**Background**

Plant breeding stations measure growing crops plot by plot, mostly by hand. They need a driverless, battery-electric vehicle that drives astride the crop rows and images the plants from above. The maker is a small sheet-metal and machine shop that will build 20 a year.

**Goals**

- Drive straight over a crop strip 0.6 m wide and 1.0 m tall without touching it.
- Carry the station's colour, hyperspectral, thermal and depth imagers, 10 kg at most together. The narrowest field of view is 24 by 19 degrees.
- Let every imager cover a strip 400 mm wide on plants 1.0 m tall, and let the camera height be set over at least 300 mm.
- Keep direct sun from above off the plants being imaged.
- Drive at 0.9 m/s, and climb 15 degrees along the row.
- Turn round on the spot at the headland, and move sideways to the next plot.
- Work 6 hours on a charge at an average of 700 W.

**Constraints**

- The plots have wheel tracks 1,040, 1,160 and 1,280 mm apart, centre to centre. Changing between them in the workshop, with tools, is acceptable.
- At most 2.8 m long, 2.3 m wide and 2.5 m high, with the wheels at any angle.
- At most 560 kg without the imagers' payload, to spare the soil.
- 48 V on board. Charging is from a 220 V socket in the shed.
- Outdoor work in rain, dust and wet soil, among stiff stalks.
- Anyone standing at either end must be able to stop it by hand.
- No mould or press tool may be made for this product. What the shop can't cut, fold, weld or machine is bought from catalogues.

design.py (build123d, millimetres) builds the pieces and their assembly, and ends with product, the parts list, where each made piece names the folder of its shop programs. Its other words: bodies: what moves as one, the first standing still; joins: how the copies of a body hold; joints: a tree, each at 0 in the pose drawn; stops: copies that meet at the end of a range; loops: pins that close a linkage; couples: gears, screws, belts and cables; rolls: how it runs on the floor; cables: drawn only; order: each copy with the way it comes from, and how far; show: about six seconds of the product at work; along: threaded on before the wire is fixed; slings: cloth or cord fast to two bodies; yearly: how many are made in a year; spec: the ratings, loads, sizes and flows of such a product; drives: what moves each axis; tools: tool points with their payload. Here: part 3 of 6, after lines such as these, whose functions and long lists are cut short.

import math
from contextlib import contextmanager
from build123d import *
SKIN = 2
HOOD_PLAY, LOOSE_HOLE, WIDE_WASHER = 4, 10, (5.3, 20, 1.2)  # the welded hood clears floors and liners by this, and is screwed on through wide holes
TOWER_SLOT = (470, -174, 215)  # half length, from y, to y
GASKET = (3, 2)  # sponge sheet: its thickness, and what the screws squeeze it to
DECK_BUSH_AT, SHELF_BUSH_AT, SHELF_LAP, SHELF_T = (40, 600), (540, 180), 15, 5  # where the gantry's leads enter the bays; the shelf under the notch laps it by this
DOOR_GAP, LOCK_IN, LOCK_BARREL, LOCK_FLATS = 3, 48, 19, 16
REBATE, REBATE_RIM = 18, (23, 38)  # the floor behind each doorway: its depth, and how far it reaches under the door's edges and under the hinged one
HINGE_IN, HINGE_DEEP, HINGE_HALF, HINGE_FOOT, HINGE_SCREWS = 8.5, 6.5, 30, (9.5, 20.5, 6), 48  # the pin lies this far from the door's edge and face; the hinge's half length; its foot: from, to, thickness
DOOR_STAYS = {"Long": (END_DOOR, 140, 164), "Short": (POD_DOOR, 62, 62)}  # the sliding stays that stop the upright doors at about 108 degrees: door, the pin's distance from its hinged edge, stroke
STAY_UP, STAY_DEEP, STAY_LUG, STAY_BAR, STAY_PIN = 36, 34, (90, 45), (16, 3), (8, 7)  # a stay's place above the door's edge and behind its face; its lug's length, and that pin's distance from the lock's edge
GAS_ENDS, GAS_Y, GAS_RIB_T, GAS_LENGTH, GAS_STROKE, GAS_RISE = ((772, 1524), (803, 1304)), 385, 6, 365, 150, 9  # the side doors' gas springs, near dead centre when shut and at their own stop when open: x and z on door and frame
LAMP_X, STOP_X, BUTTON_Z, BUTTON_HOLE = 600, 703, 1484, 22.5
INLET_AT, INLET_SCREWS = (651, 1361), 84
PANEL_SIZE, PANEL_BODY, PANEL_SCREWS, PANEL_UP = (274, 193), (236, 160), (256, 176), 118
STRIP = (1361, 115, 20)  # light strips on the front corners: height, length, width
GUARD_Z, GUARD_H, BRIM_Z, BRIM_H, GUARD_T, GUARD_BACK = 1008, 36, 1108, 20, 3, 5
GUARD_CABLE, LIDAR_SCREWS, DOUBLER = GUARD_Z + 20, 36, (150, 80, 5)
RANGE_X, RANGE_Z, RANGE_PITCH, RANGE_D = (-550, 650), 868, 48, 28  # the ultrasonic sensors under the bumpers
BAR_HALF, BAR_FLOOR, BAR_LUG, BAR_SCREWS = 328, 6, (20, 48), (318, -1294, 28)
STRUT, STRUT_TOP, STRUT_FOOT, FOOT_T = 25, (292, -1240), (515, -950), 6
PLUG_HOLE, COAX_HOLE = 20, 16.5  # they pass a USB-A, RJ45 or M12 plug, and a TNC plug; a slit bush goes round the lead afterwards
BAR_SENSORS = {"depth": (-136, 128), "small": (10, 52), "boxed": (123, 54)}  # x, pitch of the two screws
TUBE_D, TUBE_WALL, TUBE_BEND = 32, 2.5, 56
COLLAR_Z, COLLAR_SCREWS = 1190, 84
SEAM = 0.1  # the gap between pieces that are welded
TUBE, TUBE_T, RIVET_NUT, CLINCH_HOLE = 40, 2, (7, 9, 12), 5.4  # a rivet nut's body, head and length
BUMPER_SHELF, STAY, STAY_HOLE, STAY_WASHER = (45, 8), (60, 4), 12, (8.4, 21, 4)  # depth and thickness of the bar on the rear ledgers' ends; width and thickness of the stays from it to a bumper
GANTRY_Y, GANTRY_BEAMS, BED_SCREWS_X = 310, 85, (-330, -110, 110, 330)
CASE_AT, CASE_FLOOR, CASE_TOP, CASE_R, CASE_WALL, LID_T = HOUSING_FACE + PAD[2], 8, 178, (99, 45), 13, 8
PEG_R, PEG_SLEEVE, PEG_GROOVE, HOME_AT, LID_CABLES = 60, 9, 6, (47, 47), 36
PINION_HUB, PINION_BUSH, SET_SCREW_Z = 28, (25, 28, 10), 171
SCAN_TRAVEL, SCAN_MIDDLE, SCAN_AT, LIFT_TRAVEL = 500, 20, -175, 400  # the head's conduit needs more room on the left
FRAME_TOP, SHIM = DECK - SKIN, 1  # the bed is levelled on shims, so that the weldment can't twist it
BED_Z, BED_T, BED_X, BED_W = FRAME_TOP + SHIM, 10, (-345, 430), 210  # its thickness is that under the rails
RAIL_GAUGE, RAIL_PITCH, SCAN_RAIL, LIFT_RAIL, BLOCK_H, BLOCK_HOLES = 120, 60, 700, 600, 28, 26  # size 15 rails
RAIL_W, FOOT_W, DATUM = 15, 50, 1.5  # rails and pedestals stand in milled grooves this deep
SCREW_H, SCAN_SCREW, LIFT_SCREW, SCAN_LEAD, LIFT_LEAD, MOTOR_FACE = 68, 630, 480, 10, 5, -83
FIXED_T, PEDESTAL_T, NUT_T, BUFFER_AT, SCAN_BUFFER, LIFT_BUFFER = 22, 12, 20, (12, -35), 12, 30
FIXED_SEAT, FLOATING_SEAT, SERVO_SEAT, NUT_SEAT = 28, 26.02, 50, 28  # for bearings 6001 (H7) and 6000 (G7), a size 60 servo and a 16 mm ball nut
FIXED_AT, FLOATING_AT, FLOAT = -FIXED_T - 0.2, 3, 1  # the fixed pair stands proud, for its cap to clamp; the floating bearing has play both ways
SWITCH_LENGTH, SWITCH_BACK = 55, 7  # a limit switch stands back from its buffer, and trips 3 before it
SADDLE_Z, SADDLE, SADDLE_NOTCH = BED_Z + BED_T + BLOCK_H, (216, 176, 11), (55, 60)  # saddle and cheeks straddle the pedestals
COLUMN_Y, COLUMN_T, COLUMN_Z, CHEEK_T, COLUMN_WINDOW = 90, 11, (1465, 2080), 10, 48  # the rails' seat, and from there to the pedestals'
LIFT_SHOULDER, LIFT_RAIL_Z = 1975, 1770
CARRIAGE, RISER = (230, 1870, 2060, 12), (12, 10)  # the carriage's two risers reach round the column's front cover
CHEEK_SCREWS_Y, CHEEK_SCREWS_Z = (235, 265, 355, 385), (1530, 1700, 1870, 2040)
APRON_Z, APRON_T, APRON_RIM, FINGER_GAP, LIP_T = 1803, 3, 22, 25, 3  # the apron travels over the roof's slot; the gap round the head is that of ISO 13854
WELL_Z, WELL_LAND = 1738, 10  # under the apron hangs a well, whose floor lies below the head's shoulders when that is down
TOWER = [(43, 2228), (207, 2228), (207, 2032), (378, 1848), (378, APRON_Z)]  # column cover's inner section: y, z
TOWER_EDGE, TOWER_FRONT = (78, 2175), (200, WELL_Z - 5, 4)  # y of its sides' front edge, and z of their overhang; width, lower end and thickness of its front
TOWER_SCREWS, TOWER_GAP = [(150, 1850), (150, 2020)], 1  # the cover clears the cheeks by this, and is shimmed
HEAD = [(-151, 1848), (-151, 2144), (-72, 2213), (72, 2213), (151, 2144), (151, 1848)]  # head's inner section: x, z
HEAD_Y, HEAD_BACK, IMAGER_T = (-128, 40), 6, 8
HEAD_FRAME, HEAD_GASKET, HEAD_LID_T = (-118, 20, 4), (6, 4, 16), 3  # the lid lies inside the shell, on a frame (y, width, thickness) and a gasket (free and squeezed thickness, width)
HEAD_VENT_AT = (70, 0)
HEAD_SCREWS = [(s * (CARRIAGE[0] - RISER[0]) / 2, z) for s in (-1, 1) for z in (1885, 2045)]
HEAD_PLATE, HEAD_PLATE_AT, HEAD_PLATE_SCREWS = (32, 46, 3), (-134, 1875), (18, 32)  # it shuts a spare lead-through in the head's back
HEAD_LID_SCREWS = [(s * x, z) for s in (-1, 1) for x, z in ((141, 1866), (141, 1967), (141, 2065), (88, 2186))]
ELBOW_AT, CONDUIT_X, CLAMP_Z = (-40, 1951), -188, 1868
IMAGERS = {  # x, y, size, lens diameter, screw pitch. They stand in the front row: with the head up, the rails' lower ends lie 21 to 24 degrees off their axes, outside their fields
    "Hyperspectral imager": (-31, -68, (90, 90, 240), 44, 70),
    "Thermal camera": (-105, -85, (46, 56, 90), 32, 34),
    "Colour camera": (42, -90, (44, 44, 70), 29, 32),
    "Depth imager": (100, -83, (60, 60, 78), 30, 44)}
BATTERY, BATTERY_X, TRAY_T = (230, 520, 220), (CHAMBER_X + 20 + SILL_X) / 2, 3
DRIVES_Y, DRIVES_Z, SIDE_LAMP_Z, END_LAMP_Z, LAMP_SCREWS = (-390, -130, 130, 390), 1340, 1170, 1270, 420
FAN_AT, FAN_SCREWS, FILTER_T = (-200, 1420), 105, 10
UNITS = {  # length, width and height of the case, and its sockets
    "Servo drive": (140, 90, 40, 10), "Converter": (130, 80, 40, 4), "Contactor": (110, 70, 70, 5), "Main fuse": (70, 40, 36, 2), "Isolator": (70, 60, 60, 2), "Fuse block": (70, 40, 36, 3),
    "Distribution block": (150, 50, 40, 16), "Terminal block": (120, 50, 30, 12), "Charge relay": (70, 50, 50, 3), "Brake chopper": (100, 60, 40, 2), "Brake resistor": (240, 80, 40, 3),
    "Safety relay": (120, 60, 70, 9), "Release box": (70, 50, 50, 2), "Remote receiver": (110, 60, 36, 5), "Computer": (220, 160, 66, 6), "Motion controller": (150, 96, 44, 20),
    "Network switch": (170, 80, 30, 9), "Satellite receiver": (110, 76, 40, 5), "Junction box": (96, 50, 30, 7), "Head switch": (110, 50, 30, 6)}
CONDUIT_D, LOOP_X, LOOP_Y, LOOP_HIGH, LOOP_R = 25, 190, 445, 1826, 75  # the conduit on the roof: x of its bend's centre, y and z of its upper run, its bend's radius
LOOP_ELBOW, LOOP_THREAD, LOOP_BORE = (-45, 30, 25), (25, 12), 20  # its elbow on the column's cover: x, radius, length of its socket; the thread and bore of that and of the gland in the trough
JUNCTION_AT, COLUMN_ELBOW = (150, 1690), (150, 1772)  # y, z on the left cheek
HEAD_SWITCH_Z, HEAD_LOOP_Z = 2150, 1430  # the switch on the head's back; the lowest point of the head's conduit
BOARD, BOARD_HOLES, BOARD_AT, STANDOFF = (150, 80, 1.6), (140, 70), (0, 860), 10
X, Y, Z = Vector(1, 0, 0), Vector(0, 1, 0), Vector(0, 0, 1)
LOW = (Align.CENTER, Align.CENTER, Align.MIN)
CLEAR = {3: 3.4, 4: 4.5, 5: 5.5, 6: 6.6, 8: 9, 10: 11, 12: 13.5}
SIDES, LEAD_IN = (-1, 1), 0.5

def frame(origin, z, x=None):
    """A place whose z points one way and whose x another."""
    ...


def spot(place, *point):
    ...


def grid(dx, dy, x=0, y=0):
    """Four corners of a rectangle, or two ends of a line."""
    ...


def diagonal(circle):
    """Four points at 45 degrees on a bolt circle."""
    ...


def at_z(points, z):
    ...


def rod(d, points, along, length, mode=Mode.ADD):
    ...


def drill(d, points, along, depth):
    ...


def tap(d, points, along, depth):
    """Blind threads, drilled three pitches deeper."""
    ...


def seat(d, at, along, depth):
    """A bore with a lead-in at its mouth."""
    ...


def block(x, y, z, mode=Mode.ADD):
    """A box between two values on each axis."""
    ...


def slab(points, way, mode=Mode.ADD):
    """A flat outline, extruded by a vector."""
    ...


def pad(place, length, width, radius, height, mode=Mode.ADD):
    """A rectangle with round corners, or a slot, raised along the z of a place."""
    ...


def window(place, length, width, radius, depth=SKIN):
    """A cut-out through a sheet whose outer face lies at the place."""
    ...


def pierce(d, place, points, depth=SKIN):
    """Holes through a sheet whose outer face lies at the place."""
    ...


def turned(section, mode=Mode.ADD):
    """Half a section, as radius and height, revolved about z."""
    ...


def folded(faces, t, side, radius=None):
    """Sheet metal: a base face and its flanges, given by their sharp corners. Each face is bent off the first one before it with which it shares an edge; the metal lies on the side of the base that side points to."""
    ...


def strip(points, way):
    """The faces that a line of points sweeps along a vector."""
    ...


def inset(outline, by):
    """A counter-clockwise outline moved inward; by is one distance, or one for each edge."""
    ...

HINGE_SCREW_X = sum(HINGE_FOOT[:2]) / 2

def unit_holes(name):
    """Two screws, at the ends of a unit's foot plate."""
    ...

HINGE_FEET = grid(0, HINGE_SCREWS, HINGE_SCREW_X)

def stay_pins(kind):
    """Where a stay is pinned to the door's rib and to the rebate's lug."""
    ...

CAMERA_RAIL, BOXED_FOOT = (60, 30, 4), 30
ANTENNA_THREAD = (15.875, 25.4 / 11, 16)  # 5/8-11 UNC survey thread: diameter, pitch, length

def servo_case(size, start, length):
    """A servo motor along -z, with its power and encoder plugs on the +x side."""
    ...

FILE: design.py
# ================================================================ rails and ball screws: a screw runs along z from its shoulder, SCREW_H above its base
def rail_holes(length):
    count = round(length / RAIL_PITCH)
    return [RAIL_PITCH * (k - (count - 1) / 2) for k in range(count)]


def profile_rail(length):
    with BuildPart() as rail:
        slab([(-length / 2, s * y, z) for s in SIDES for y, z in [(7.5, 0), (7.5, 5), (5.5, 7), (5.5, 9), (7.5, 11), (7.5, 15)][::s]], X * length)
        drill(4.5, [(x, 0, 0) for x in rail_holes(length)], Z, 15)
        drill(7.5, [(x, 0, 15) for x in rail_holes(length)], -Z, 5.3)
    return rail.part


def make_scan_rail():
    return profile_rail(SCAN_RAIL)


def make_lift_rail():
    return profile_rail(LIFT_RAIL)


def rail_block():
    with BuildPart() as carriage:
        block((-19.7, 19.7), (-17, 17), (4.3, BLOCK_H))
        block((-30.7, 30.7), (-16.5, 16.5), (4.5, BLOCK_H - 1))
        slab([(-31, s * y, z) for s in SIDES for y, z in [(7.53, 0), (7.53, 5.02), (5.53, 7.02), (5.53, 8.98), (7.53, 10.98), (7.53, 15.03)][::s]], X * 62, Mode.SUBTRACT)
        drill(4, at_z(grid(BLOCK_HOLES, BLOCK_HOLES), BLOCK_H), -Z, 6)
    return carriage.part


def make_scan_block():
    return rail_block()


def make_lift_block():
    return rail_block()


def ball_screw(length):
    shoulder, seat, groove = FIXED_AT + 16, length + FLOATING_AT, length + FLOATING_AT + 8
    far = [(8, length), (6.5, length), (6.5, seat), (5.004, seat), (5.004, groove), (4.8, groove), (4.8, groove + 1.1), (5, groove + 1.1), (5, groove + 2.5), (4.5, groove + 3)]  # 10 k5, with a DIN 471 groove
    with BuildPart() as screw:
        turned([(0, -51), (4.5, -51), (5, -50.5), (5, -36), (6, -36), (6, shoulder), (8, shoulder), *far, (0, groove + 3)])
    return screw.part


def make_circlip():
    with BuildPart() as clip:
        turned([(4.8, 0), (6.6, 0), (6.6, 1), (4.8, 1)])
        block((-4.2, 4.2), (-8, -4.9), (0, 1))
        block((-1.2, 1.2), (-9, 0), (0, 1), Mode.SUBTRACT)
        drill(1.5, at_z(grid(5.4, 0, 0, -6.4), 0), Z, 1)
    return clip.part


def make_scan_screw():
    return ball_screw(SCAN_SCREW)


def make_lift_screw():
    return ball_screw(LIFT_SCREW)


NUT_SCREWS = diagonal(38)


def ball_nut():
    with BuildPart() as nut:
        turned([(8.05, -10), (24, -10), (24, 0), (13.99, 0), (13.99, 39.2), (13.2, 40), (8.05, 40)])
        block((-30, 30), (-20, 20), (-10, 40), Mode.INTERSECT)
        drill(5.5, at_z(NUT_SCREWS, -10), Z, 10)
    return nut.part


def make_scan_nut():
    return ball_nut()


def make_lift_nut():
    return ball_nut()


PEDESTALS = {  # half width, height of the screw's axis above the foot, and of the top above the axis
    "fixed": (FOOT_W / 2, SCREW_H, 24), "motor": (33, SCREW_H, 33), "scan": (28, BED_Z + BED_T + SCREW_H - SADDLE_Z - SADDLE[2], 22), "lift": (22, SCREW_H + COLUMN_T + BLOCK_H, 22)}
FEET = {"fixed": FOOT_W - 14, "motor": FOOT_W - 14, **{kind: 2 * PEDESTALS[kind][0] - 14 for kind in ("scan", "lift")}}


def pedestal(kind, thick):
    half, height, top = PEDESTALS[kind]
    foot = [(FOOT_W / 2, -height), (FOOT_W / 2, 8 - height), (half, 28 - height)] if kind == "motor" else [(half, -height)]  # all three feet lie against one shoulder
    right = foot + [(half, top - 4), (half - 4, top)]
    slab(at_z(right + [(-x, y) for x, y in reversed(right)], 0), Z * thick)
    tap(6, at_z(grid(FEET[kind], 0, 0, -height), thick / 2), Y, 15)


def end_stop_holes(thick):
    """For the buffer and the limit switch."""
    drill(4, [(-BUFFER_AT[0], BUFFER_AT[1], 0)], Z, thick)
    drill(12, [(*BUFFER_AT, 0)], Z, thick)


FIXED_DEEP, FLOATING_DEEP = FIXED_AT + FIXED_T + 16, 8 + 2 * FLOAT


def make_fixed_pedestal():
    with BuildPart() as plate:
        pedestal("fixed", FIXED_T)
        drill(24, [(0, 0, 0)], Z, FIXED_T)
        seat(FIXED_SEAT, (0, 0, 0), Z, FIXED_DEEP)
        drill(4, at_z(CAP_SCREWS, 0), Z, FIXED_T)
        end_stop_holes(FIXED_T)
    return plate.part


CAP_SCREWS = diagonal(44)


def make_bearing_cap():
    with BuildPart() as cap:
        pad(Pos(), 42, 42, 5, 3)
        drill(24.5, [(0, 0, 0)], Z, 3)
        drill(CLEAR[4], at_z(CAP_SCREWS, 0), Z, 3)
    return cap.part


def make_floating_pedestal():
    with BuildPart() as plate:
        pedestal("fixed", PEDESTAL_T)
        drill(22, [(0, 0, 0)], Z, PEDESTAL_T)
        seat(FLOATING_SEAT, (0, 0, PEDESTAL_T), -Z, FLOATING_DEEP)
        drill(4, at_z(CAP_SCREWS, 0), Z, PEDESTAL_T)
        end_stop_holes(PEDESTAL_T)
    return plate.part


def make_motor_pedestal():
    with BuildPart() as plate:
        pedestal("motor", PEDESTAL_T)
        seat(SERVO_SEAT, (0, 0, 0), Z, PEDESTAL_T)
        drill(5, at_z(diagonal(70), 0), Z, PEDESTAL_T)
    return plate.part


def nut_bracket(kind):
    pedestal(kind, NUT_T)
    seat(NUT_SEAT, (0, 0, 0), Z, NUT_T)
    drill(5, at_z(NUT_SCREWS, 0), Z, NUT_T)


def make_scan_nut_bracket():
    with BuildPart() as plate:
        nut_bracket("scan")
    return plate.part


def make_lift_nut_bracket():
    with BuildPart() as plate:
        nut_bracket("lift")
    return plate.part


def outer_race(inner, outer):
    """With its two shields, which lie below the faces."""
    r, rim = outer / 2, outer / 2 - 2
    with BuildPart() as race:
        turned([(inner / 2, 0.4), (rim, 0.4), (rim, 0), (r, 0), (r, 8), (rim, 8), (rim, 7.6), (inner / 2, 7.6)])
    return race.part


def make_fixed_bearing_outer():
    return outer_race(17.2, 28)


def make_fixed_bearing_inner():
    return ring(12, 17.1, 8)


def make_floating_bearing_outer():
    return outer_race(15.2, 26)


def make_floating_bearing_inner():
    return ring(10, 15.1, 8)


COUPLING_SCREWS = (5, 27)


def make_coupling():
    with BuildPart() as coupling:
        turned([(7, 0), (15, 0), (15, 10), *[(15 - 2 * (k % 2), 11 + k) for k in range(11)], (15, 22), (15, 32), (5, 32), (5, 17), (7, 17)])
        for z in COUPLING_SCREWS:  # each hub is slit, with a screw across the slit
            block((0, 16), (-0.5, 0.5), (z - 5.5, z + 5.5), Mode.SUBTRACT)
            drill(3, [(10.5, 0, z)], -Y, 15)
            drill(CLEAR[3], [(10.5, 0, z)], Y, 15)
            drill(6, [(10.5, 4, z)], Y, 15)
    return coupling.part


SERVO_LENGTH = 135  # with its brake


def gantry_servo():
    with BuildPart() as case:
        pad(Pos(0, 0, -7), 60, 60, 4, 7)
        rod(49.97, [(0, 0, 0)], Z, 3)
        servo_case(60, -7, SERVO_LENGTH - 7)
        drill(5.5, at_z(diagonal(70), 0), -Z, 7)
        drill(10, at_z(diagonal(70), -7), -Z, SERVO_LENGTH)
        drill(14.1, [(0, 0, 3)], -Z, 33)
    return case.part


def servo_shaft():
    with BuildPart() as shaft:
        rod(14, [(0, 0, -29.9)], Z, 59.9)
    return shaft.part


def make_scan_servo():
    return gantry_servo()


def make_lift_servo():
    return gantry_servo()


def make_scan_servo_shaft():
    return servo_shaft()


def make_lift_servo_shaft():
    return servo_shaft()


def buffer(height):
    with BuildPart() as rubber:
        turned([(0, -10), (2, -10), (2, 0), (7.5, 0), (7.5, height - 1), (6.5, height), (0, height)])
    return rubber.part


def make_scan_buffer():
    return buffer(SCAN_BUFFER)


def make_lift_buffer():
    return buffer(LIFT_BUFFER)


# ================================================================ scan slide and column; x = 0 is the middle of the column
SCAN_AXIS = frame((SCAN_MIDDLE + SCAN_SCREW / 2, GANTRY_Y, BED_Z + BED_T + SCREW_H), -X, -Y)
LIFT_AXIS = frame((0, COLUMN_Y + COLUMN_T + SCREW_H, LIFT_SHOULDER), -Z, -X)
BED_SCREWS = [(x, GANTRY_Y + s * GANTRY_BEAMS) for x in BED_SCREWS_X for s in SIDES]
BLOCKS = grid(RAIL_GAUGE, RAIL_GAUGE)
BLOCK_SCREWS = [p for x, y in BLOCKS for p in grid(BLOCK_HOLES, BLOCK_HOLES, x, y)]
CARRIAGE_Z, LIFT_NUT_Z = (CARRIAGE[1] + CARRIAGE[2]) / 2, LIFT_SHOULDER - LIFT_BUFFER - NUT_T / 2
CARRIAGE_Y = COLUMN_Y - BLOCK_H
# From and to, across an axis. The first rail and the pedestals are pushed against their grooves' first walls; the second rail floats, and is tightened as the carriage is run along.
RAIL_GROOVES = [(-(RAIL_GAUGE + RAIL_W) / 2, (RAIL_W - RAIL_GAUGE) / 2 + 1), ((RAIL_GAUGE - RAIL_W) / 2 - 0.5, (RAIL_GAUGE + RAIL_W) / 2 + 0.5)]
FOOT_GROOVE = (-FOOT_W / 2, FOOT_W / 2 + 1)
COUNTERBORE = {4: (8, 4.5), 6: (11, 6.5)}  # diameter and depth


def pedestal_feet(axis, length, under=0):
    """The screws of one axis's fixed, floating and motor pedestal."""
    return [[spot(axis, s * FEET[kind] / 2, -under - SCREW_H, z) for s in SIDES]
            for kind, z in (("fixed", -FIXED_T / 2), ("fixed", length + PEDESTAL_T / 2), ("motor", MOTOR_FACE + PEDESTAL_T / 2))]


def make_bed():
    t = BED_T + DATUM
    with BuildPart() as bed:
        pad(Pos(sum(BED_X) / 2, GANTRY_Y, BED_Z), BED_X[1] - BED_X[0], BED_W, 5, t)
        top = Pos(0, 0, BED_Z + t)
        for groove in (*RAIL_GROOVES, FOOT_GROOVE):
            block(BED_X, [GANTRY_Y + y for y in groove], (BED_Z + BED_T, BED_Z + t), Mode.SUBTRACT)
        pierce(CLEAR[5], top, BED_SCREWS, t)
        pierce(4, top, [(SCAN_MIDDLE + x, GANTRY_Y + s * RAIL_GAUGE / 2) for x in rail_holes(SCAN_RAIL) for s in SIDES], t)
        drill(CLEAR[6], sum(pedestal_feet(SCAN_AXIS, SCAN_SCREW), []), -Z, BED_T)
        for x in (-200, 0, 200):
            window(top * Pos(SCAN_MIDDLE + x, GANTRY_Y), 170, 70, 15, t)
    return bed.part


def saddle_plate(spare=0, skim=0):
    """spare, skim: stock on its edges and faces."""
    (length, width, t), (deep, wide) = SADDLE, SADDLE_NOTCH
    with Locations((0, GANTRY_Y, SADDLE_Z + t / 2)):
        Box(length + 2 * spare, width + 2 * spare, t + 2 * skim)
    for s in SIDES:
        window(Pos(s * length / 2, GANTRY_Y, SADDLE_Z + t), 2 * deep, wide, 4, t)


def make_saddle():
    with BuildPart() as saddle:
        saddle_plate()
        top = Pos(0, GANTRY_Y, SADDLE_Z + SADDLE[2])
        pierce(CLEAR[4], top, BLOCK_SCREWS, SADDLE[2])
        pierce(CLEAR[6], top, grid(0, FEET["scan"]), SADDLE[2])
        for s in SIDES:
            tap(5, [(s * SADDLE[0] / 2, y, SADDLE_Z + SADDLE[2] / 2) for y in CHEEK_SCREWS_Y], X * -s, 14)
    return saddle.part


COLUMN_FACES = (COLUMN_Y - DATUM, COLUMN_Y + COLUMN_T + DATUM)
COLUMN_FACE = frame((0, COLUMN_FACES[0], 0), -Y, X)


def column_plate(spare=0, skim=0):
    """spare, skim: stock on its edges and faces."""
    t = COLUMN_T + 2 * DATUM
    with Locations((0, sum(COLUMN_FACES) / 2, sum(COLUMN_Z) / 2)):
        Box(SADDLE[0] + 2 * spare, t + 2 * skim, COLUMN_Z[1] - COLUMN_Z[0] + 2 * spare)
    window(COLUMN_FACE * Pos(0, LIFT_NUT_Z - LIFT_TRAVEL / 2), COLUMN_WINDOW, LIFT_TRAVEL + NUT_T + 20, 6, t)

def make_column_plate():
    with BuildPart() as plate:
        column_plate()
        for groove in RAIL_GROOVES:
            block(groove, (COLUMN_FACES[0], COLUMN_Y), COLUMN_Z, Mode.SUBTRACT)
        block(FOOT_GROOVE, (COLUMN_Y + COLUMN_T, COLUMN_FACES[1]), COLUMN_Z, Mode.SUBTRACT)
        pierce(4, COLUMN_FACE, [(s * RAIL_GAUGE / 2, LIFT_RAIL_Z + z) for z in rail_holes(LIFT_RAIL) for s in SIDES], COLUMN_T + 2 * DATUM)
        drill(CLEAR[6], sum(pedestal_feet(LIFT_AXIS, LIFT_SCREW), []), -Y, COLUMN_T + DATUM)
        for s in SIDES:
            tap(5, [(s * SADDLE[0] / 2, COLUMN_Y + COLUMN_T / 2, z) for z in CHEEK_SCREWS_Z], X * -s, 14)
    return plate.part


def cheek(side):
    """The column's side plate; its outer face lies at x = 0."""
    front, low, rear = COLUMN_Y - 4, SADDLE_Z - 4, GANTRY_Y + SADDLE[1] / 2
    near, far, arch = GANTRY_Y - SADDLE_NOTCH[1] / 2, GANTRY_Y + SADDLE_NOTCH[1] / 2, SCAN_AXIS.position.Z + PEDESTALS["fixed"][2] + 4
    outline = [(front, 1500), (120, 1500), (198, 1620), (198, low), (near, low), (near, arch), (far, arch), (far, low), (rear, low), (rear, 1755),
               (198, 1785), (198, COLUMN_Z[1]), (front, COLUMN_Z[1])]
    seats = [(0, COLUMN_Y + COLUMN_T / 2, z) for z in CHEEK_SCREWS_Z]
    with BuildPart() as plate:
        slab([(0, y, z) for y, z in outline], X * -side * CHEEK_T)
        drill(CLEAR[5], seats + [(0, y, SADDLE_Z + SADDLE[2] / 2) for y in CHEEK_SCREWS_Y], X * -side, CHEEK_T)
        with Locations(*[frame(p, X * -side) for p in seats]):
            Cone(5.6, 2.6, 3, align=LOW, mode=Mode.SUBTRACT)
        drill(4, [(0, y, z) for y, z in TOWER_SCREWS], X * -side, CHEEK_T)
        if side < 0:  # for the elbow of the head's conduit (M22 x 1.5) and the junction box
            drill(22, [(0, *COLUMN_ELBOW)], X, CHEEK_T)
            drill(4, [(0, JUNCTION_AT[0], JUNCTION_AT[1] + a) for a, _ in unit_holes("Junction box")], X, CHEEK_T)
    return plate.part


def make_cheek_left():
    return cheek(-1)


def make_cheek_right():
    return cheek(1)


COLUMN_HALF = SADDLE[0] / 2 + CHEEK_T
TOWER_HALF = COLUMN_HALF + TOWER_GAP


def make_tower_back():
    with BuildPart() as sheet:
        faces = strip([(-TOWER_HALF, y, z) for y, z in TOWER], X * 2 * TOWER_HALF)
        folded([faces[1], faces[0], *faces[2:]], SKIN, Y)
        drill(LOOP_THREAD[0] + 0.5, [(LOOP_ELBOW[0], TOWER[-1][0], LOOP_HIGH)], Y, SKIN)
    return sheet.part


def make_tower_side():
    y, z = TOWER_EDGE
    outline = inset([(y, APRON_Z), *TOWER[::-1], (TOWER[0][0], z), (y, z)], [0, *[-SKIN] * 4, 0, 0, 0])
    with BuildPart() as sheet:
        slab([(0, y, z) for y, z in outline], X * SKIN)
        drill(CLEAR[4], [(0, y, z) for y, z in TOWER_SCREWS], X, SKIN)
    return sheet.part


def make_tower_shim():
    """Slid in from the front between cheek and cover; each is picked from sheet of 0.5 to 1.5 to suit its gap."""
    (y, low), (_, high), front = *TOWER_SCREWS, COLUMN_Y - 4
    with BuildPart() as shim:
        block((-TOWER_GAP / 2, TOWER_GAP / 2), (front, y + 12), (low - 12, high + 12))
        drill(CLEAR[5], [(-TOWER_GAP / 2, y, z) for y, z in TOWER_SCREWS], X, TOWER_GAP)
    return shim.part


def make_tower_front():
    """It hangs from the cover's top between carriage and head, and keeps the rain off rails and screw."""
    (y, top), (width, low, t), shoulder = TOWER[0], TOWER_FRONT, TOWER_EDGE[1]
    half = [(width / 2, low), (width / 2, shoulder), (TOWER_HALF, shoulder), (TOWER_HALF, top)]
    with BuildPart() as sheet:
        slab([(x, y, z) for x, z in half + [(-x, z) for x, z in reversed(half)]], Y * t)
    return sheet.part


HEAD_HALF, CLIP_REACH, CLIP_W, CLIP_SCREWS = HEAD[-1][0] + SKIN, 17, 36, 24  # the clip is no wider than the elbow above it
HEAD_ROOM = ((-HEAD_HALF - FINGER_GAP, HEAD_HALF + FINGER_GAP), (HEAD_Y[0] - FINGER_GAP, HEAD_Y[1] + 7 + FINGER_GAP))  # x and y, round the head and round its conduit's clip
CLIP_ROOM = ((CONDUIT_X - CLIP_REACH - FINGER_GAP, 0), [ELBOW_AT[0] + s * (CLIP_W / 2 + FINGER_GAP) for s in SIDES])
WELL = ((CLIP_ROOM[0][0] - 2, HEAD_ROOM[0][1] + WELL_LAND), (HEAD_ROOM[1][0] - WELL_LAND, HEAD_ROOM[1][1] + WELL_LAND))  # its inner faces
WELL_OUTSIDE, TOWER_ROOM = [(a - SKIN, b + SKIN) for a, b in WELL], TOWER_HALF + SKIN + SEAM


def round_the_head(x, y, z, t, openings):
    """A flat ring between values of x and y, open at the back for the column."""
    pad(Pos(sum(x) / 2, sum(y) / 2, z), x[1] - x[0], y[1] - y[0], 2 * SKIN, t)
    for across, along in (*openings, ((-TOWER_ROOM, TOWER_ROOM), (0, y[1]))):
        block(across, along, (z, z + t), Mode.SUBTRACT)


def make_tower_apron():
    """Welded round the cover's foot, it closes the roof's slot round column and head, and draws the two blinds."""
    with BuildPart() as apron:
        round_the_head((WELL[0][0] - APRON_RIM, WELL[0][1] + APRON_RIM), (TOWER_SLOT[1] - 15, TOWER_SLOT[2] + 15), APRON_Z, APRON_T, (HEAD_ROOM, CLIP_ROOM))
    return apron.part


def make_well_wall():
    """It hangs from the apron into the roof's slot, and keeps out the light that passes the lowered head's shoulders."""
    (left, right), (front, back) = WELL
    with BuildPart() as wall:
        faces = strip(at_z([(-TOWER_ROOM, back), (left, back), (left, front), (right, front), (right, back), (TOWER_ROOM, back)], WELL_Z), Z * (APRON_Z - WELL_Z))
        folded([faces[2], faces[1], faces[0], *faces[3:]], SKIN, -Y)
    return wall.part


def make_well_floor():
    with BuildPart() as floor:
        round_the_head(*WELL_OUTSIDE, WELL_Z - SKIN, SKIN, (HEAD_ROOM, CLIP_ROOM))
    return floor.part


def make_apron_lip():
    """One lies on the apron and one under the well, so that one of them closes on the head's straight sides from 40 below the top to the end of the lift.
    It spans the gap to 1 from the head, and folds under a finger. The conduit, its clip and its elbow pass through a notch, which the other lip shades."""
    plate = HEAD_PLATE_AT[0] - HEAD_PLATE[0] / 2 - 1
    notch = ((CONDUIT_X - CLIP_REACH - 1, 0), [ELBOW_AT[0] + s * (CLIP_W / 2 + 1) for s in SIDES])
    with BuildPart() as lip:
        round_the_head(*WELL_OUTSIDE, 0, LIP_T, (((-HEAD_HALF - 1, HEAD_HALF + 1), (HEAD_Y[0] - 1, HEAD_Y[1] + 1)), ((plate, 0), (0, HEAD_Y[1] + 9)), notch))
    return lip.part


CARRIAGE_FACE = frame((0, CARRIAGE_Y - CARRIAGE[3], 0), -Y, X)
CARRIAGE_SCREWS = {4: [(x, CARRIAGE_Z + z) for x, z in BLOCK_SCREWS], 6: grid(FEET["lift"], 0, 0, LIFT_NUT_Z)}


def make_lift_carriage():
    (width, low, high, t), (wide, rise) = CARRIAGE, RISER
    with BuildPart() as plate:
        pad(CARRIAGE_FACE * Pos(0, CARRIAGE_Z, -t), width, high - low, 4, t + rise)
        block((wide - width / 2, width / 2 - wide), (HEAD_Y[1], HEAD_Y[1] + rise), (low, high), Mode.SUBTRACT)
        for d, points in CARRIAGE_SCREWS.items():
            pierce(CLEAR[d], CARRIAGE_FACE, points, t)
            drill(COUNTERBORE[d][0], [spot(CARRIAGE_FACE, x, z, 0) for x, z in points], Y, COUNTERBORE[d][1])
        tap(6, [(x, HEAD_Y[1], z) for x, z in HEAD_SCREWS], Y, 14)
    return plate.part


# ================================================================ imaging head
HEAD_Z, HEAD_SIDE = HEAD[0][1], frame((HEAD[0][0] - SKIN, 0, 0), -X, -Y)


def head_outline(by, y, foot=0):
    """The head's section, moved inward, at a depth y."""
    return [(a, y, z) for a, z in inset(HEAD[::-1], [by] * 5 + [foot])]


def make_head_shell():
    with BuildPart() as shell:
        faces = strip([(x, HEAD_Y[0], z) for x, z in HEAD], Y * (HEAD_Y[1] - HEAD_Y[0]))
        folded([faces[2], faces[1], faces[0], faces[3], faces[4]], SKIN, Z)
        pierce(BUTTON_HOLE, HEAD_SIDE, [(-ELBOW_AT[0], ELBOW_AT[1])])
        pierce(CLEAR[4], HEAD_SIDE, grid(CLIP_SCREWS, 0, -ELBOW_AT[0], CLAMP_Z))
    return shell.part


def make_head_back():
    face = frame((0, HEAD_Y[1] - HEAD_BACK, 0), -Y, X)
    with BuildPart() as back:
        slab(head_outline(SEAM, HEAD_Y[1]), Y * -HEAD_BACK)
        pierce(CLEAR[6], face, HEAD_SCREWS, HEAD_BACK)
        pierce(4, face, grid(*HEAD_PLATE_SCREWS, *HEAD_PLATE_AT) + [(x, HEAD_SWITCH_Z) for x, _ in unit_holes("Head switch")], HEAD_BACK)
        pierce(16.5, face, [HEAD_PLATE_AT], HEAD_BACK)
    return back.part


def head_plate(t):
    pad(Pos(), *HEAD_PLATE[:2], 3, t)
    drill(CLEAR[4], at_z(grid(*HEAD_PLATE_SCREWS), 0), Z, t)


def make_head_plate():
    with BuildPart() as plate:
        head_plate(HEAD_PLATE[2])
    return plate.part


def make_head_plate_gasket():
    with BuildPart() as gasket:
        head_plate(GASKET[0])
    return gasket.part


def head_ring(y, t, outer, inner, hole):
    """A flat ring that follows the head's section all round, from a depth y forward, with the holes of the lid's screws."""
    with BuildPart() as rim:
        slab(head_outline(outer, y), Y * -t)
        slab(head_outline(inner, y, inner), Y * -t, Mode.SUBTRACT)
        drill(hole, [(x, y, z) for x, z in HEAD_LID_SCREWS], -Y, t)
    return rim.part


def make_head_frame():
    y, width, t = HEAD_FRAME
    return head_ring(y + t, t, SEAM, width, 4)


def make_head_gasket():
    return head_ring(HEAD_FRAME[0], HEAD_GASKET[0], 2, HEAD_GASKET[2], CLEAR[4])


LID_Y = HEAD_FRAME[0] - HEAD_GASKET[1]


def make_head_lid():
    """The shell stands out over its seam."""
    with BuildPart() as lid:
        slab(head_outline(1, LID_Y), Y * -HEAD_LID_T)
        drill(CLEAR[4], [(x, LID_Y, z) for x, z in HEAD_LID_SCREWS], -Y, HEAD_LID_T)
    return lid.part


def make_imager_plate():
    top = Pos(0, 0, HEAD_Z + IMAGER_T)
    with BuildPart() as plate:
        block((HEAD[0][0] + SEAM, HEAD[-1][0] - SEAM), (HEAD_FRAME[0] + HEAD_FRAME[2], HEAD_Y[1] - HEAD_BACK), (HEAD_Z, HEAD_Z + IMAGER_T))
        pierce(12, top, [HEAD_VENT_AT], IMAGER_T)
        for x, y, size, lens, pitch in IMAGERS.values():
            pierce(lens + 0.6, top, [(x, y)], IMAGER_T)
            pierce(CLEAR[4], top, grid(pitch, pitch, x, y)[::3], IMAGER_T)
    return plate.part


def make_conduit_clip():
    reach = HEAD[0][0] - SKIN - CONDUIT_X
    with BuildPart() as clip:
        pad(Pos(0, (reach + CLIP_REACH) / 2, -4), CLIP_W, reach + CLIP_REACH, 3, 8)
        drill(26, [(0, reach, -4)], Z, 8)
        tap(4, at_z(grid(CLIP_SCREWS, 0), 0), Y, 12)
    return clip.part


# ================================================================ standard parts
CAP = {3: (5.5, 2.5), 4: (7, 3), 5: (8.5, 4), 6: (10, 5), 8: (13, 6), 10: (16, 8), 12: (18, 10)}  # head, key
BUTTON = {3: (5.7, 1.65, 2), 4: (7.6, 2.2, 2.5), 5: (9.5, 2.75, 3), 6: (10.5, 3.3, 4)}  # head, height, key


def hexagon(across, z, height, mode=Mode.ADD):
    with BuildSketch(Plane.XY.offset(z), mode=Mode.PRIVATE) as outline:
        RegularPolygon(across / 2, 6, major_radius=False)
    extrude(outline.sketch, amount=height, dir=Z, mode=mode)


def shank(d, length):
    return [(0, -length), (d / 2 - 0.5, -length), (d / 2, 0.5 - length)]


def make_cap_screw(d, length):
    head, key = CAP[d]
    with BuildPart() as screw:
        turned(shank(d, length) + [(d / 2, 0), (head / 2, 0), (head / 2, d), (0, d)])
        hexagon(key, 0.45 * d, d, Mode.SUBTRACT)
    return screw.part


def make_button_screw(d, length):
    head, height, key = BUTTON[d]
    with BuildPart() as screw:
        turned(shank(d, length) + [(d / 2, 0), (head / 2, 0), (head / 2, 0.15 * height), (0.4 * head, 0.65 * height), (0.25 * head, height), (0, height)])
        hexagon(key, 0.4 * height, height, Mode.SUBTRACT)
    return screw.part


def make_flanged_screw(d, length):
    head, height, key = BUTTON[d]
    with BuildPart() as screw:
        turned(shank(d, length) + [(d / 2, 0), (0.65 * head, 0), (0.65 * head, 1.2), (0.48 * head, 1.2), (0.4 * head, 0.75 * height), (0.25 * head, height), (0, height)])
        hexagon(key, 0.4 * height, height, Mode.SUBTRACT)
    return screw.part


def make_set_screw(d, length):
    with BuildPart() as screw:
        turned(shank(d, length) + [(d / 2, 0), (0, 0)])
        hexagon(d / 2, -0.4 * length, length, Mode.SUBTRACT)
    return screw.part


def make_countersunk_screw(d, length):
    with BuildPart() as screw:
        turned(shank(d, length) + [(d / 2, -0.62 * d), (1.12 * d, 0), (0, 0)])
        hexagon(0.6 * d, -0.4 * d, d, Mode.SUBTRACT)
    return screw.part


def make_hexagon_bolt(d, length):
    with BuildPart() as bolt:
        turned(shank(d, length) + [(d / 2, 0), (0, 0)])
        hexagon(1.5 * d, 0, 0.625 * d)
    return bolt.part


def ring(bore, outside, height):
    with BuildPart() as washer:
        turned([(bore / 2, 0), (outside / 2, 0), (outside / 2, height), (bore / 2, height)])
    return washer.part


def hexagon_nut(d, across, height):
    with BuildPart() as nut:
        hexagon(across, 0, height)
        drill(d, [(0, 0, 0)], Z, height)
    return nut.part


def dowel(d, length):
    with BuildPart() as pin:
        turned([(0, 0), (0.4 * d, 0), (d / 2, 0.1 * d), (d / 2, length - 0.1 * d), (0.4 * d, length), (0, length)])
    return pin.part


def make_rivet_nut():
    body, head, length = (size / 2 for size in RIVET_NUT)
    with BuildPart() as nut:
        turned([(2.8, 0), (head, 0), (body, body - head), (body, 0.4 - 2 * length), (body - 0.4, -2 * length), (2.5, -2 * length), (2.5, -4), (2.8, -4)])
    return nut.part


def make_clinch_nut():
    with BuildPart() as nut:
        turned([(2, -0.9), (CLINCH_HOLE / 2, -0.9), (CLINCH_HOLE / 2, 0), (3.95, 0), (3.95, 2), (2, 2)])
    return nut.part


BUSHES = {  # hole, length, bore
    "Guard bush": (PLUG_HOLE, DOUBLER[2] + SKIN + GUARD_BACK, 6), "Bar bush": (PLUG_HOLE, BAR_FLOOR, 6), "Strut bush": (PLUG_HOLE, SKIN + FOOT_T, 14), "Lid bush": (LID_CABLES, LID_T, 20),
    "Deck bush": (LID_CABLES, SHELF_T, LOOP_BORE)}


def make_cable_bush(name):
    """Rubber, 3% larger than its hole; its slit is pressed shut."""
    hole, length, bore = BUSHES[name]
    r = 0.515 * hole
    with BuildPart() as bush:
        turned([(bore / 2, -length), (r - 0.5, -length), (r, 1 - length), (r, 0), (r + 1.75, 0), (r + 1.25, 1.5), (bore / 2, 1.5)])
    return bush.part


def make_pinion_bush():
    bore, outside, length = PINION_BUSH
    return ring(bore, outside + 0.06, length)


def make_stop_sleeve():
    return ring(12.5, 20, PEG_SLEEVE)


def make_plate_washer():
    return ring(8.4, 16, 1.6)


def make_wide_washer():
    return ring(*WIDE_WASHER)


def make_stay_washer():
    return ring(*STAY_WASHER)


def make_bed_shim():
    return ring(5.3, 20, SHIM)


def make_rating_plate_nut():
    return hexagon_nut(3, 5.5, 2.4)


def weld_stud():
    with BuildPart() as stud:
        turned([(0, 0), (3.25, 0), (3.25, 1), (2.5, 1), (2.5, 11.5), (2, 12), (0, 12)])
    return stud.part


def make_earth_stud():
    return weld_stud()


def make_frame_earth_stud():
    return weld_stud()


LUG_MOUTH = (19, 0, 3)


def make_earth_lug():
    with BuildPart() as lug:
        pad(Pos(4), 18, 10, 5, 1)
        rod(6, [LUG_MOUTH], -X, 9)
        drill(4.2, [LUG_MOUTH], -X, 8)
        drill(5.3, [(0, 0, 0)], Z, 1)
    return lug.part


def make_earth_nut():
    return hexagon_nut(5, 8, 6.2)


def make_sprocket_washer():
    return ring(8.4, 30, 1.5)


def make_lid_dowel():
    return dowel(5, 16)


def make_thin_nut():
    return hexagon_nut(12, 18, 6)


def make_panel_nut():
    return hexagon_nut(22, 27, 6)


def make_lock_nut():
    return hexagon_nut(LOCK_BARREL, 23, 4)


def make_gland_nut():
    return hexagon_nut(LOOP_THREAD[0], 30, 6)


def make_vent_plug():
    with BuildPart() as plug:
        hexagon(17, 0, 6)
        rod(12, [(0, 0, 0)], -Z, IMAGER_T - 0.5)
        drill(7, [(0, 0, 3)], -Z, IMAGER_T + 3)
        drill(2, [(0, -10, 3)], Y, 20)
    return plug.part


def make_standoff():
    return hexagon_nut(3, 5.5, STANDOFF)


def make_grommet():
    with BuildPart() as grommet:
        r = COAX_HOLE / 2
        turned([(2, -SKIN - 2), (r, -SKIN - 2), (r + 0.7, -SKIN), (r, -SKIN), (r, 0), (r + 2.5, 0), (r + 1.5, 3), (2, 3)])
    return grommet.part


# ================================================================ door fittings: z = 0 is the outer face; a hinge's x runs into the door, a lock's toward its edge
def make_hinge_leaf():
    """Its foot is screwed on the rebate's floor, outside the seal. It would let the door swing 120 degrees; a stay or the gas springs stop it before."""
    near, far, t = HINGE_FOOT
    with BuildPart() as leaf:
        block((near, far), (-HINGE_HALF, HINGE_HALF), (-REBATE, t - REBATE))
        block((near, far), (-10, 10), (-REBATE, -HINGE_DEEP))
        rod(8.5, [(HINGE_IN, -10, -HINGE_DEEP)], Y, 20)
        rod(4, [(HINGE_IN, -HINGE_HALF, -HINGE_DEEP)], Y, 2 * HINGE_HALF)
        drill(5, at_z(HINGE_FEET, -REBATE), Z, t)
        drill(5, [(HINGE_SCREW_X, 0, -REBATE)], Z, 10)
    return leaf.part


def make_hinge_wing():
    with BuildPart() as wing:
        block((HINGE_IN - 4, HINGE_FOOT[1]), (-HINGE_HALF, HINGE_HALF), (-5, -SKIN))
        rod(8.5, [(HINGE_IN, -HINGE_HALF, -HINGE_DEEP)], Y, 2 * HINGE_HALF)
        block((0, HINGE_IN + 5), (-10.05, 10.05), (-14, 0), Mode.SUBTRACT)
        drill(3.98, [(HINGE_IN, -HINGE_HALF, -HINGE_DEEP)], Y, 2 * HINGE_HALF)
    return wing.part


def make_lock():
    with BuildPart() as lock:
        pad(Pos(), 28, 92, 14, 7)
        fillet(lock.edges().group_by(Axis.Z)[-1], 2.5)
        pad(Pos(0, 8, 6), 16, 60, 8, 2, Mode.SUBTRACT)  # the flush handle's recess
        pad(Pos(0, 8, 6), 14, 58, 7, 2)
        rod(LOCK_BARREL, [(0, 0, 0)], -Z, 16)
        for s in SIDES:
            block((-10, 10), (s * LOCK_FLATS / 2, s * 10), (-16, 0), Mode.SUBTRACT)
        drill(8.06, [(0, 0, -16)], Z, 15)
    return lock.part


def make_lock_cam():
    """It is cranked to bear behind the rebate's floor."""
    z = -REBATE - SKIN - 0.02
    with BuildPart() as cam:
        rod(8, [(0, 0, -20)], Z, 18.95)
        slab([(x, -8, a) for x, a in ((-9, -16.05), (12, -16.05), (18, z), (42, z), (42, z - 3), (17, z - 3), (11, -19), (-9, -19))], Y * 16)
        for s in SIDES:  # ramps, which draw the door shut
            slab([(20, s * y, a) for y, a in ((2, z + 0.02), (8.1, z + 0.02), (8.1, z - 2.2))], X * 30, Mode.SUBTRACT)
    return cam.part


# a sliding stay lies along x from the door's pin; its pins' shoulders stand on z = 0
STAY_KEY, STAY_SPARE, STAY_LAYERS = (22, 24, 6), 8, (0.1, 3.8, 6.8)  # the slide's key: where it begins, length, width; the slot's length before it; the slide's underside, the link's underside and its top


def stay_length(kind):
    return math.dist(*stay_pins(kind))


def stay_bar(start, end, z, eye):
    (width, t), (low, _, top) = STAY_BAR, STAY_LAYERS
    pad(Pos((start + end) / 2, 0, z), end - start + width, width, width, t)
    rod(width, [(eye, 0, low)], Z, top - low)
    drill(STAY_PIN[0] + 0.1, [(eye, 0, 0)], Z, STAY_PIN[1])


def stay_link(kind):
    """The end of its slot is the door's stop."""
    (start, length, width), stroke = STAY_KEY, DOOR_STAYS[kind][2]
    end = start + length + stroke
    with BuildPart() as link:
        stay_bar(0, end + 4, STAY_LAYERS[1], 0)
        pad(Pos((start - STAY_SPARE + end) / 2), end - start + STAY_SPARE, width + 0.2, 1, STAY_PIN[1], Mode.SUBTRACT)
    return link.part


def stay_slide(kind):
    (start, length, width), (low, _, top) = STAY_KEY, STAY_LAYERS
    with BuildPart() as slide:
        stay_bar(start + STAY_BAR[0] / 2, stay_length(kind), low, stay_length(kind))
        pad(Pos(start + length / 2, 0, low + 1), length, width, 1, top - low)
        pad(Pos(start + length / 2, 0, top + 0.1), length, width + 6, 2, 1.5)
    return slide.part


def make_long_stay_link():
    return stay_link("Long")


def make_long_stay_slide():
    return stay_slide("Long")


def make_short_stay_link():
    return stay_link("Short")


def make_short_stay_slide():
    return stay_slide("Short")


def make_stay_pin():
    d, height = STAY_PIN
    with BuildPart() as pin:
        turned(shank(6, 8) + [(3, 0), (d / 2, 0), (d / 2, height), (6.5, height), (6.5, height + 4), (0, height + 4)])
        hexagon(4, height + 1, 3, Mode.SUBTRACT)
    return pin.part


# a gas spring lies along x from its tube's end; its studs sit on z = 0
GAS_FITTED = math.dist(*GAS_ENDS)


def ball_socket(x, way):
    rod(13, [(x, 0, GAS_RISE - 2.4)], Z, 8)
    rod(8, [(x + way * 5, 0, GAS_RISE)], X * way, 11)
    with Locations((x, 0, GAS_RISE)):
        Sphere(4.1, mode=Mode.SUBTRACT)


GAS_ROD, GAS_PISTON = GAS_LENGTH - GAS_STROKE - 40, 8


def make_gas_spring_tube():
    guide = GAS_LENGTH - 16 - GAS_ROD + GAS_PISTON  # here the piston stops
    with BuildPart() as tube:
        rod(15, [(16, 0, GAS_RISE)], X, GAS_STROKE + 30)
        drill(6.1, [(22, 0, GAS_RISE)], X, GAS_STROKE + 30)
        drill(12.1, [(22, 0, GAS_RISE)], X, guide - 22)
        ball_socket(0, 1)
    return tube.part


def make_gas_spring_rod():
    with BuildPart() as ram:
        rod(6, [(GAS_FITTED - 16, 0, GAS_RISE)], -X, GAS_ROD)
        rod(12, [(GAS_FITTED - 16 - GAS_ROD, 0, GAS_RISE)], X, GAS_PISTON)
        ball_socket(GAS_FITTED, -1)
    return ram.part


def make_gas_spring_stud():
    with BuildPart() as stud:
        hexagon(8, 0, 3)
        rod(4.3, [(0, 0, 0)], Z, GAS_RISE)
        rod(6, [(0, 0, 0)], -Z, 10)
        with Locations((0, 0, GAS_RISE)):
            Sphere(4)
    return stud.part


# ================================================================ controls and sensors: z = 0 is the face that they sit on
def panel_barrel():
    rod(22, [(0, 0, 0)], -Z, 14)
    rod(20, [(0, 0, 0)], -Z, 45)


def make_stop_button():
    with BuildPart() as button:
        turned([(0, 1), (14.75, 1), (14.75, 11), (9, 11), (9, 20), (0, 20)])
        rod(22, [(0, 0, 1)], -Z, 15)
        panel_barrel()
    return button.part


def make_stop_button_head():
    with BuildPart() as head:
        with Locations((0, 0, 20)):
            Cylinder(20, 19, align=LOW)
        fillet(head.edges().group_by(Axis.Z)[-1], 8)
    return head.part


def make_stop_ring():
    return ring(BUTTON_HOLE, 60, 1)


def make_signal_lamp():
    with BuildPart() as lamp:
        Cylinder(35, 36, align=LOW)
        fillet(lamp.edges().group_by(Axis.Z)[-1], 26)
        panel_barrel()
    return lamp.part


def make_push_button():
    with BuildPart() as button:
        turned([(0, 0), (14.5, 0), (14.5, 9), (13.5, 10), (11.5, 10), (11.5, 13), (10.5, 14), (0, 14)])
        panel_barrel()
    return button.part


def make_selector():
    with BuildPart() as switch:
        turned([(0, 0), (14.5, 0), (14.5, 9), (13.5, 10), (0, 10)])
        pad(Pos(0, 0, 10) * Rot(0, 0, 45), 28, 7, 3, 16)
        panel_barrel()
    return switch.part


SCREEN, GLAND = (222, 132), 6  # the glass; how far the lead's gland stands out behind a lamp bar or the alarm


def make_touch_panel():
    with BuildPart() as panel:
        pad(Pos(), *PANEL_SIZE, 6, 9)
        chamfer(panel.edges().group_by(Axis.Z)[-1], 2)
        pad(Pos(0, 0, 7), SCREEN[0] + 26, SCREEN[1] + 24, 2, 2, Mode.SUBTRACT)
        pad(Pos(0, 0, 6), SCREEN[0] + 3, SCREEN[1] + 3, 1, 2, Mode.SUBTRACT)
        pad(Pos(0, 0, -36), *PANEL_BODY, 4, 36)
        drill(4, at_z(grid(*PANEL_SCREWS), 0), Z, 7)
    return panel.part


def make_touch_screen():
    with BuildPart() as glass:
        pad(Pos(0, 0, 6), *SCREEN, 1, 1)
    return glass.part


def make_voice_alarm():
    with BuildPart() as alarm:
        pad(Pos(), 80, 80, 4, 18)
        for k in range(-5, 6):
            pad(Pos(0, 5.5 * k, 16), 2 * math.sqrt(33 ** 2 - (5.5 * k) ** 2), 2.5, 2, 2, Mode.SUBTRACT)
        drill(4, at_z(grid(60, 0), 0), Z, 10)
        rod(10, [(0, 0, 0)], -Z, GLAND)
    return alarm.part


def make_charging_inlet():
    with BuildPart() as inlet:
        pad(Pos(), 102, 34, 2, 9)
        pad(Pos(0, 0, -30), 61, 23, 4, 30)
        drill(18, at_z(grid(30, 0), 9), -Z, 20)
        rod(7, at_z(grid(30, 0), -11), Z, 16)
        drill(5, at_z(grid(0, 12), 9), -Z, 14)  # the pilot pins make last and break first
        rod(2, at_z(grid(0, 12), -5), Z, 6)
        drill(4, at_z(grid(INLET_SCREWS, 0), 0), Z, 8)
    return inlet.part


def make_range_sensor():
    """Its sender and its receiver look through the wall."""
    with BuildPart() as sensor:
        pad(Pos(0, 0, -SKIN - 22), RANGE_PITCH + RANGE_D + 16, RANGE_D + 6, 4, 22)
        rod(RANGE_D, at_z(grid(RANGE_PITCH, 0), -SKIN), Z, SKIN + 1.5)
        drill(RANGE_D - 4, at_z(grid(RANGE_PITCH, 0), 1.5), -Z, 1)
    return sensor.part


def make_light_strip():
    with BuildPart() as light:
        pad(Pos(0, 0, -SKIN), STRIP[2] - 0.6, STRIP[1] - 0.6, STRIP[2], SKIN + 1)
        pad(Pos(0, -10, -SKIN - 10), STRIP[2] + 12, STRIP[1] + 32, 4, 10)
    return light.part


def lidar_base(size, height):
    pad(Pos(), size, size, 8, height)
    drill(3, at_z(grid(LIDAR_SCREWS, LIDAR_SCREWS), 0), Z, 8)


def make_dome_lidar():
    with BuildPart() as lidar:
        lidar_base(65, 34)
        rod(60, [(0, 0, 34)], Z, 8)
    return lidar.part


def make_lidar_dome():
    with BuildPart() as dome:
        with Locations((0, 0, 42)):
            Cylinder(23, 27, align=LOW)
        fillet(dome.edges().group_by(Axis.Z)[-1], 22)
    return dome.part


def make_laser_scanner():
    with BuildPart() as scanner:
        lidar_base(52, 20)
        turned([(0, 20), (23, 20), (24, 60), (22, 62), (0, 62)])
    return scanner.part


def make_antenna():
    with BuildPart() as antenna:
        with BuildSketch(Plane.XZ):
            with BuildLine():
                Polyline((0, 0), (22, 0), (36, 8), (46, 30), (75, 36), (75, 43))
                ThreePointArc((75, 43), (40, 58), (0, 63))
                Line((0, 63), (0, 0))
            make_face()
        revolve(axis=Axis.Z)
        rod(11, [(0, 0, 9)], -X, 52)  # TNC socket
        drill(ANTENNA_THREAD[0], [(0, 0, 0)], Z, ANTENNA_THREAD[2] + 2)
    return antenna.part


def whip(height):
    with BuildPart() as aerial:
        coil = [(2, 0.42 * height), (4.5, 0.43 * height), (4.5, 0.54 * height), (2, 0.55 * height)]
        turned([(0, -14), (6, -14), (6, 0), (15, 0), (15, 5), (6, 9), (5, 0.3 * height), (2, 0.32 * height), *coil, (2, height - 14), (3.5, height - 12), (3.5, height), (0, height)])
    return aerial.part


def make_radio_aerial():
    return whip(335)


def make_wifi_aerial():
    return whip(148)


def hanger(pitch):
    """A sensor's own foot, under z = 0."""
    pad(Pos(0, 0, -3), pitch + 12, 24, 3, 3)
    drill(CLEAR[4], at_z(grid(pitch, 0), 0), -Z, 3)


def make_depth_camera():
    with BuildPart() as camera:
        hanger(BAR_SENSORS["depth"][1])
        block((-25, 25), (-12, 12), (-22, -3))
        pad(frame((0, 55, -40), -Y, X), 114, 40, 20, 110)
        pad(frame((0, -54, -40), -Y, X), 104, 30, 15, 2, Mode.SUBTRACT)
    return camera.part


def make_front_camera():
    with BuildPart() as camera:
        hanger(BAR_SENSORS["small"][1])
        block((-9, 9), (-9, 9), (-36, -3))
        rod(36, [(0, 25, -48)], -Y, 55)
        drill(24, [(0, -30, -48)], Y, 3)
    return camera.part


def make_boxed_camera():
    with BuildPart() as camera:
        pad(Pos(0, 14, -3), BAR_SENSORS["boxed"][1] + 12, 48, 3, 3)
        drill(CLEAR[4], at_z(grid(BAR_SENSORS["boxed"][1], 0, 0, BOXED_FOOT), 0), -Z, 3)
        block((-18, 18), (-8, 26), (-30, -3))
        pad(Pos(0, -2, -163), 76, 34, 3, 133)
        block((-43, -38), (-10, 8), (-160, -30))
        rod(8, [(-43, -1, z) for z in (-63, -131)], -X, 4)  # the heads of its lid's screws
        rod(24, [(0, -2, -163)], -Z, 8)
    return camera.part


def clamp_half(hole):
    rod(54, [(0, 0, -18)], Z, 36)
    pad(frame((0, 12, 0), -Y, X), 122, 28, 8, 12)
    block((-70, 70), (-30, 0.5), (-20, 20), Mode.SUBTRACT)
    drill(TUBE_D, [(0, 0, -18)], Z, 36)
    drill(hole, [(x, 0, 0) for x, _ in grid(COLLAR_SCREWS, 0)], Y, 12)


def make_clamp_body():
    with BuildPart() as half:
        pad(frame((0, 0, 0), Y, X), 46, 16, 4, 36)
        clamp_half(CLEAR[6])
    return half.part


def make_clamp_cap():
    with BuildPart() as half:
        clamp_half(6)
    return half.part


def make_laptop():
    with BuildPart() as laptop:
        pad(Pos(0, -120), 350, 240, 8, 18)
        pad(frame((0, 0, 127), -Y, X), 350, 254, 8, 7)
    return laptop.part


def make_remote_control():
    with BuildPart() as remote:
        pad(Pos(), 220, 100, 16, 32)
        fillet(remote.edges().group_by(Axis.Z)[-1], 5)
        rod(12, at_z(grid(80, 0), 32), Z, 14)  # its two sticks
    return remote.part


def make_conduit_elbow():
    reach = HEAD[0][0] - SKIN - CONDUIT_X
    with BuildPart() as elbow:
        rod(22, [(0, 0, 0)], -Z, CHEEK_T)
        rod(36, [(0, 0, 0)], Z, reach + 16)
        rod(34, [(0, 0, reach)], -Y, 40)
        drill(16, [(0, 0, -CHEEK_T)], Z, reach + 18)
        drill(26, [(0, -40, reach)], Y, 36)
    return elbow.part


def loop_thread():
    """The threaded end and the shoulder of a conduit fitting."""
    (d, length), r = LOOP_THREAD, LOOP_BORE / 2
    turned([(r, -length), (d / 2, -length), (d / 2, 0), (17, 0), (17, 6), (r, 6)])


def loop_socket(at, along):
    """Its ribs grip the conduit's corrugations."""
    length = LOOP_ELBOW[2]
    rod(34, [at], along, length)
    drill(LOOP_BORE, [at], along, length)
    drill(CONDUIT_D + 0.5, [Vector(at) + along * 5], along, length)


def make_loop_elbow():
    reach, r = LOOP_Y - TOWER[-1][0] - SKIN, LOOP_ELBOW[1]
    with BuildPart() as elbow:
        with BuildLine() as path:
            FilletPolyline((0, 0, 0), (0, 0, reach), (r + 2, 0, reach), radius=r)
        with BuildSketch():
            Circle(LOOP_BORE / 2 + 4)
            Circle(LOOP_BORE / 2, mode=Mode.SUBTRACT)
        sweep(path=path.wire())
        loop_thread()
        loop_socket((r, 0, reach), X)
    return elbow.part


def make_loop_gland():
    with BuildPart() as gland:
        loop_thread()
        loop_socket((0, 0, 6), Z)
    return gland.part


def proximity_switch():
    with BuildPart() as switch:
        rod(12, [(0, 0, 0)], -Z, SWITCH_LENGTH)
    return switch.part


def make_home_switch():
    return proximity_switch()


def make_limit_switch():
    return proximity_switch()


def make_imager(name):
    size, lens, pitch = IMAGERS[name][2:]
    with BuildPart() as imager:
        pad(Pos(), *size[:2], 4, size[2])
        turned([(0, 0), (lens / 2, 0), (lens / 2, -16), (lens / 2 - 3, -16), (lens / 2 - 4, -13), (0, -13)])
        drill(4, at_z(grid(pitch, pitch)[::3], 0), Z, 10)
    return imager.part

# ================================================================ electrics
def sockets(name):
    """The mouths of a unit's plugs and terminals, which face +z."""
    length, width, height, count = UNITS[name]
    row = min(count, length // 18)
    return [((k % row - (row - 1) / 2) * length / row, 12 - width / 2 + 24 * (k // row), height + 10) for k in range(count)]


def make_unit(name):
    length, width, height, count = UNITS[name]
    with BuildPart() as unit:
        pad(Pos(), length + 28, width, 3, 3)
        drill(CLEAR[4], at_z(unit_holes(name), 0), Z, 3)
        pad(Pos(), length, width, 3, height)
        for x, y, z in sockets(name):
            block((x - 8, x + 8), (y - 7, y + 7), (height, z))
        for y in range(round(sockets(name)[-1][1]) + 16, width // 2 - 10, 12):  # cooling fins
            block((-length, length), (y, y + 7), (height - 9, height), Mode.SUBTRACT)
    return unit.part


BATTERY_POLES, BATTERY_SOCKET = [(x, 220, BATTERY[2] + 16) for x in (-60, 60)], (0, 220, BATTERY[2] + 8)


def make_battery():
    with BuildPart() as pack:
        Box(*BATTERY, align=LOW)
        fillet(pack.edges(), 8)
        rod(26, [(x, y, 0) for x, y, z in BATTERY_POLES], Z, BATTERY_POLES[0][2])
        rod(16, [(*BATTERY_SOCKET[:2], 0)], Z, BATTERY_SOCKET[2])
        for s in SIDES:  # a handle at each end
            end = Pos(0, s * BATTERY[1] / 2, BATTERY[2] - 50)
            pad(end, 140, 84, 18, 14)
            pad(end * Pos(0, s * 15), 116, 30, 8, 14, Mode.SUBTRACT)
    return pack.part


def make_fan():
    with BuildPart() as fan:
        pad(Pos(), 120, 120, 6, 25)
        drill(114, [(0, 0, 0)], Z, 25)
        rod(42, [(0, 0, 1)], Z, 24)
        with Locations((0, 0, 23.5)), PolarLocations(38, 4):
            Box(42, 5, 3)
        with Locations((0, 0, 11)), PolarLocations(36, 7):
            Box(36, 28, 1.5, rotation=(35, 0, 0))
        drill(4, at_z(grid(FAN_SCREWS, FAN_SCREWS), 0), Z, 25)
    return fan.part


def make_fan_filter():
    with BuildPart() as guard:
        pad(Pos(), 120, 120, 6, FILTER_T)
        for x, y in grid(46, 46):  # the mat shows between the bars
            pad(Pos(x, y, FILTER_T - 2), 42, 42, 10, 2, Mode.SUBTRACT)
        drill(114, [(0, 0, 0)], Z, 2)
        drill(CLEAR[4], at_z(grid(FAN_SCREWS, FAN_SCREWS), 0), Z, FILTER_T)
    return guard.part


def make_lamp_bar():
    with BuildPart() as lamp:
        slab([(-LAMP_SCREWS / 2 - 20, y, z) for y, z in ((-20, 0), (20, 0), (20, 30), (5, 30), (-20, 10))], X * (LAMP_SCREWS + 40))
        drill(5, at_z(grid(LAMP_SCREWS, 0), 0), Z, 12)
        rod(10, [(0, 0, 0)], -Z, GLAND)
    return lamp.part


def make_stop_board():
    with BuildPart() as board:
        pad(Pos(), *BOARD[:2], 3, BOARD[2])
        drill(3.2, at_z(grid(*BOARD_HOLES), 0), Z, BOARD[2])
    return board.part


# ================================================================ where each copy goes, and in what order
PLACES, BODIES, JOINS, JOINTS, COUPLES, DRIVES, STOPS, CABLES, WHEELS = {}, {"frame": []}, [], [], [], [], [], [], []
ORDER, LOOPS, LOCKS, SLINGS, BENCH = [], [], [], [], []  # BENCH: the groups that are being built aside
HALF_TURN = Rot(0, 0, 180)


def xyz(v):
    return [round(c, 3) + 0 for c in Vector(v)]


def way_of(place, v):
    return spot(place, *v) - place.position


def copy_of(name, place, body="frame"):
    PLACES.setdefault(name, []).append(place)
    BODIES.setdefault(body, []).append(copy := f"{name}-{len(PLACES[name])}")
    return copy
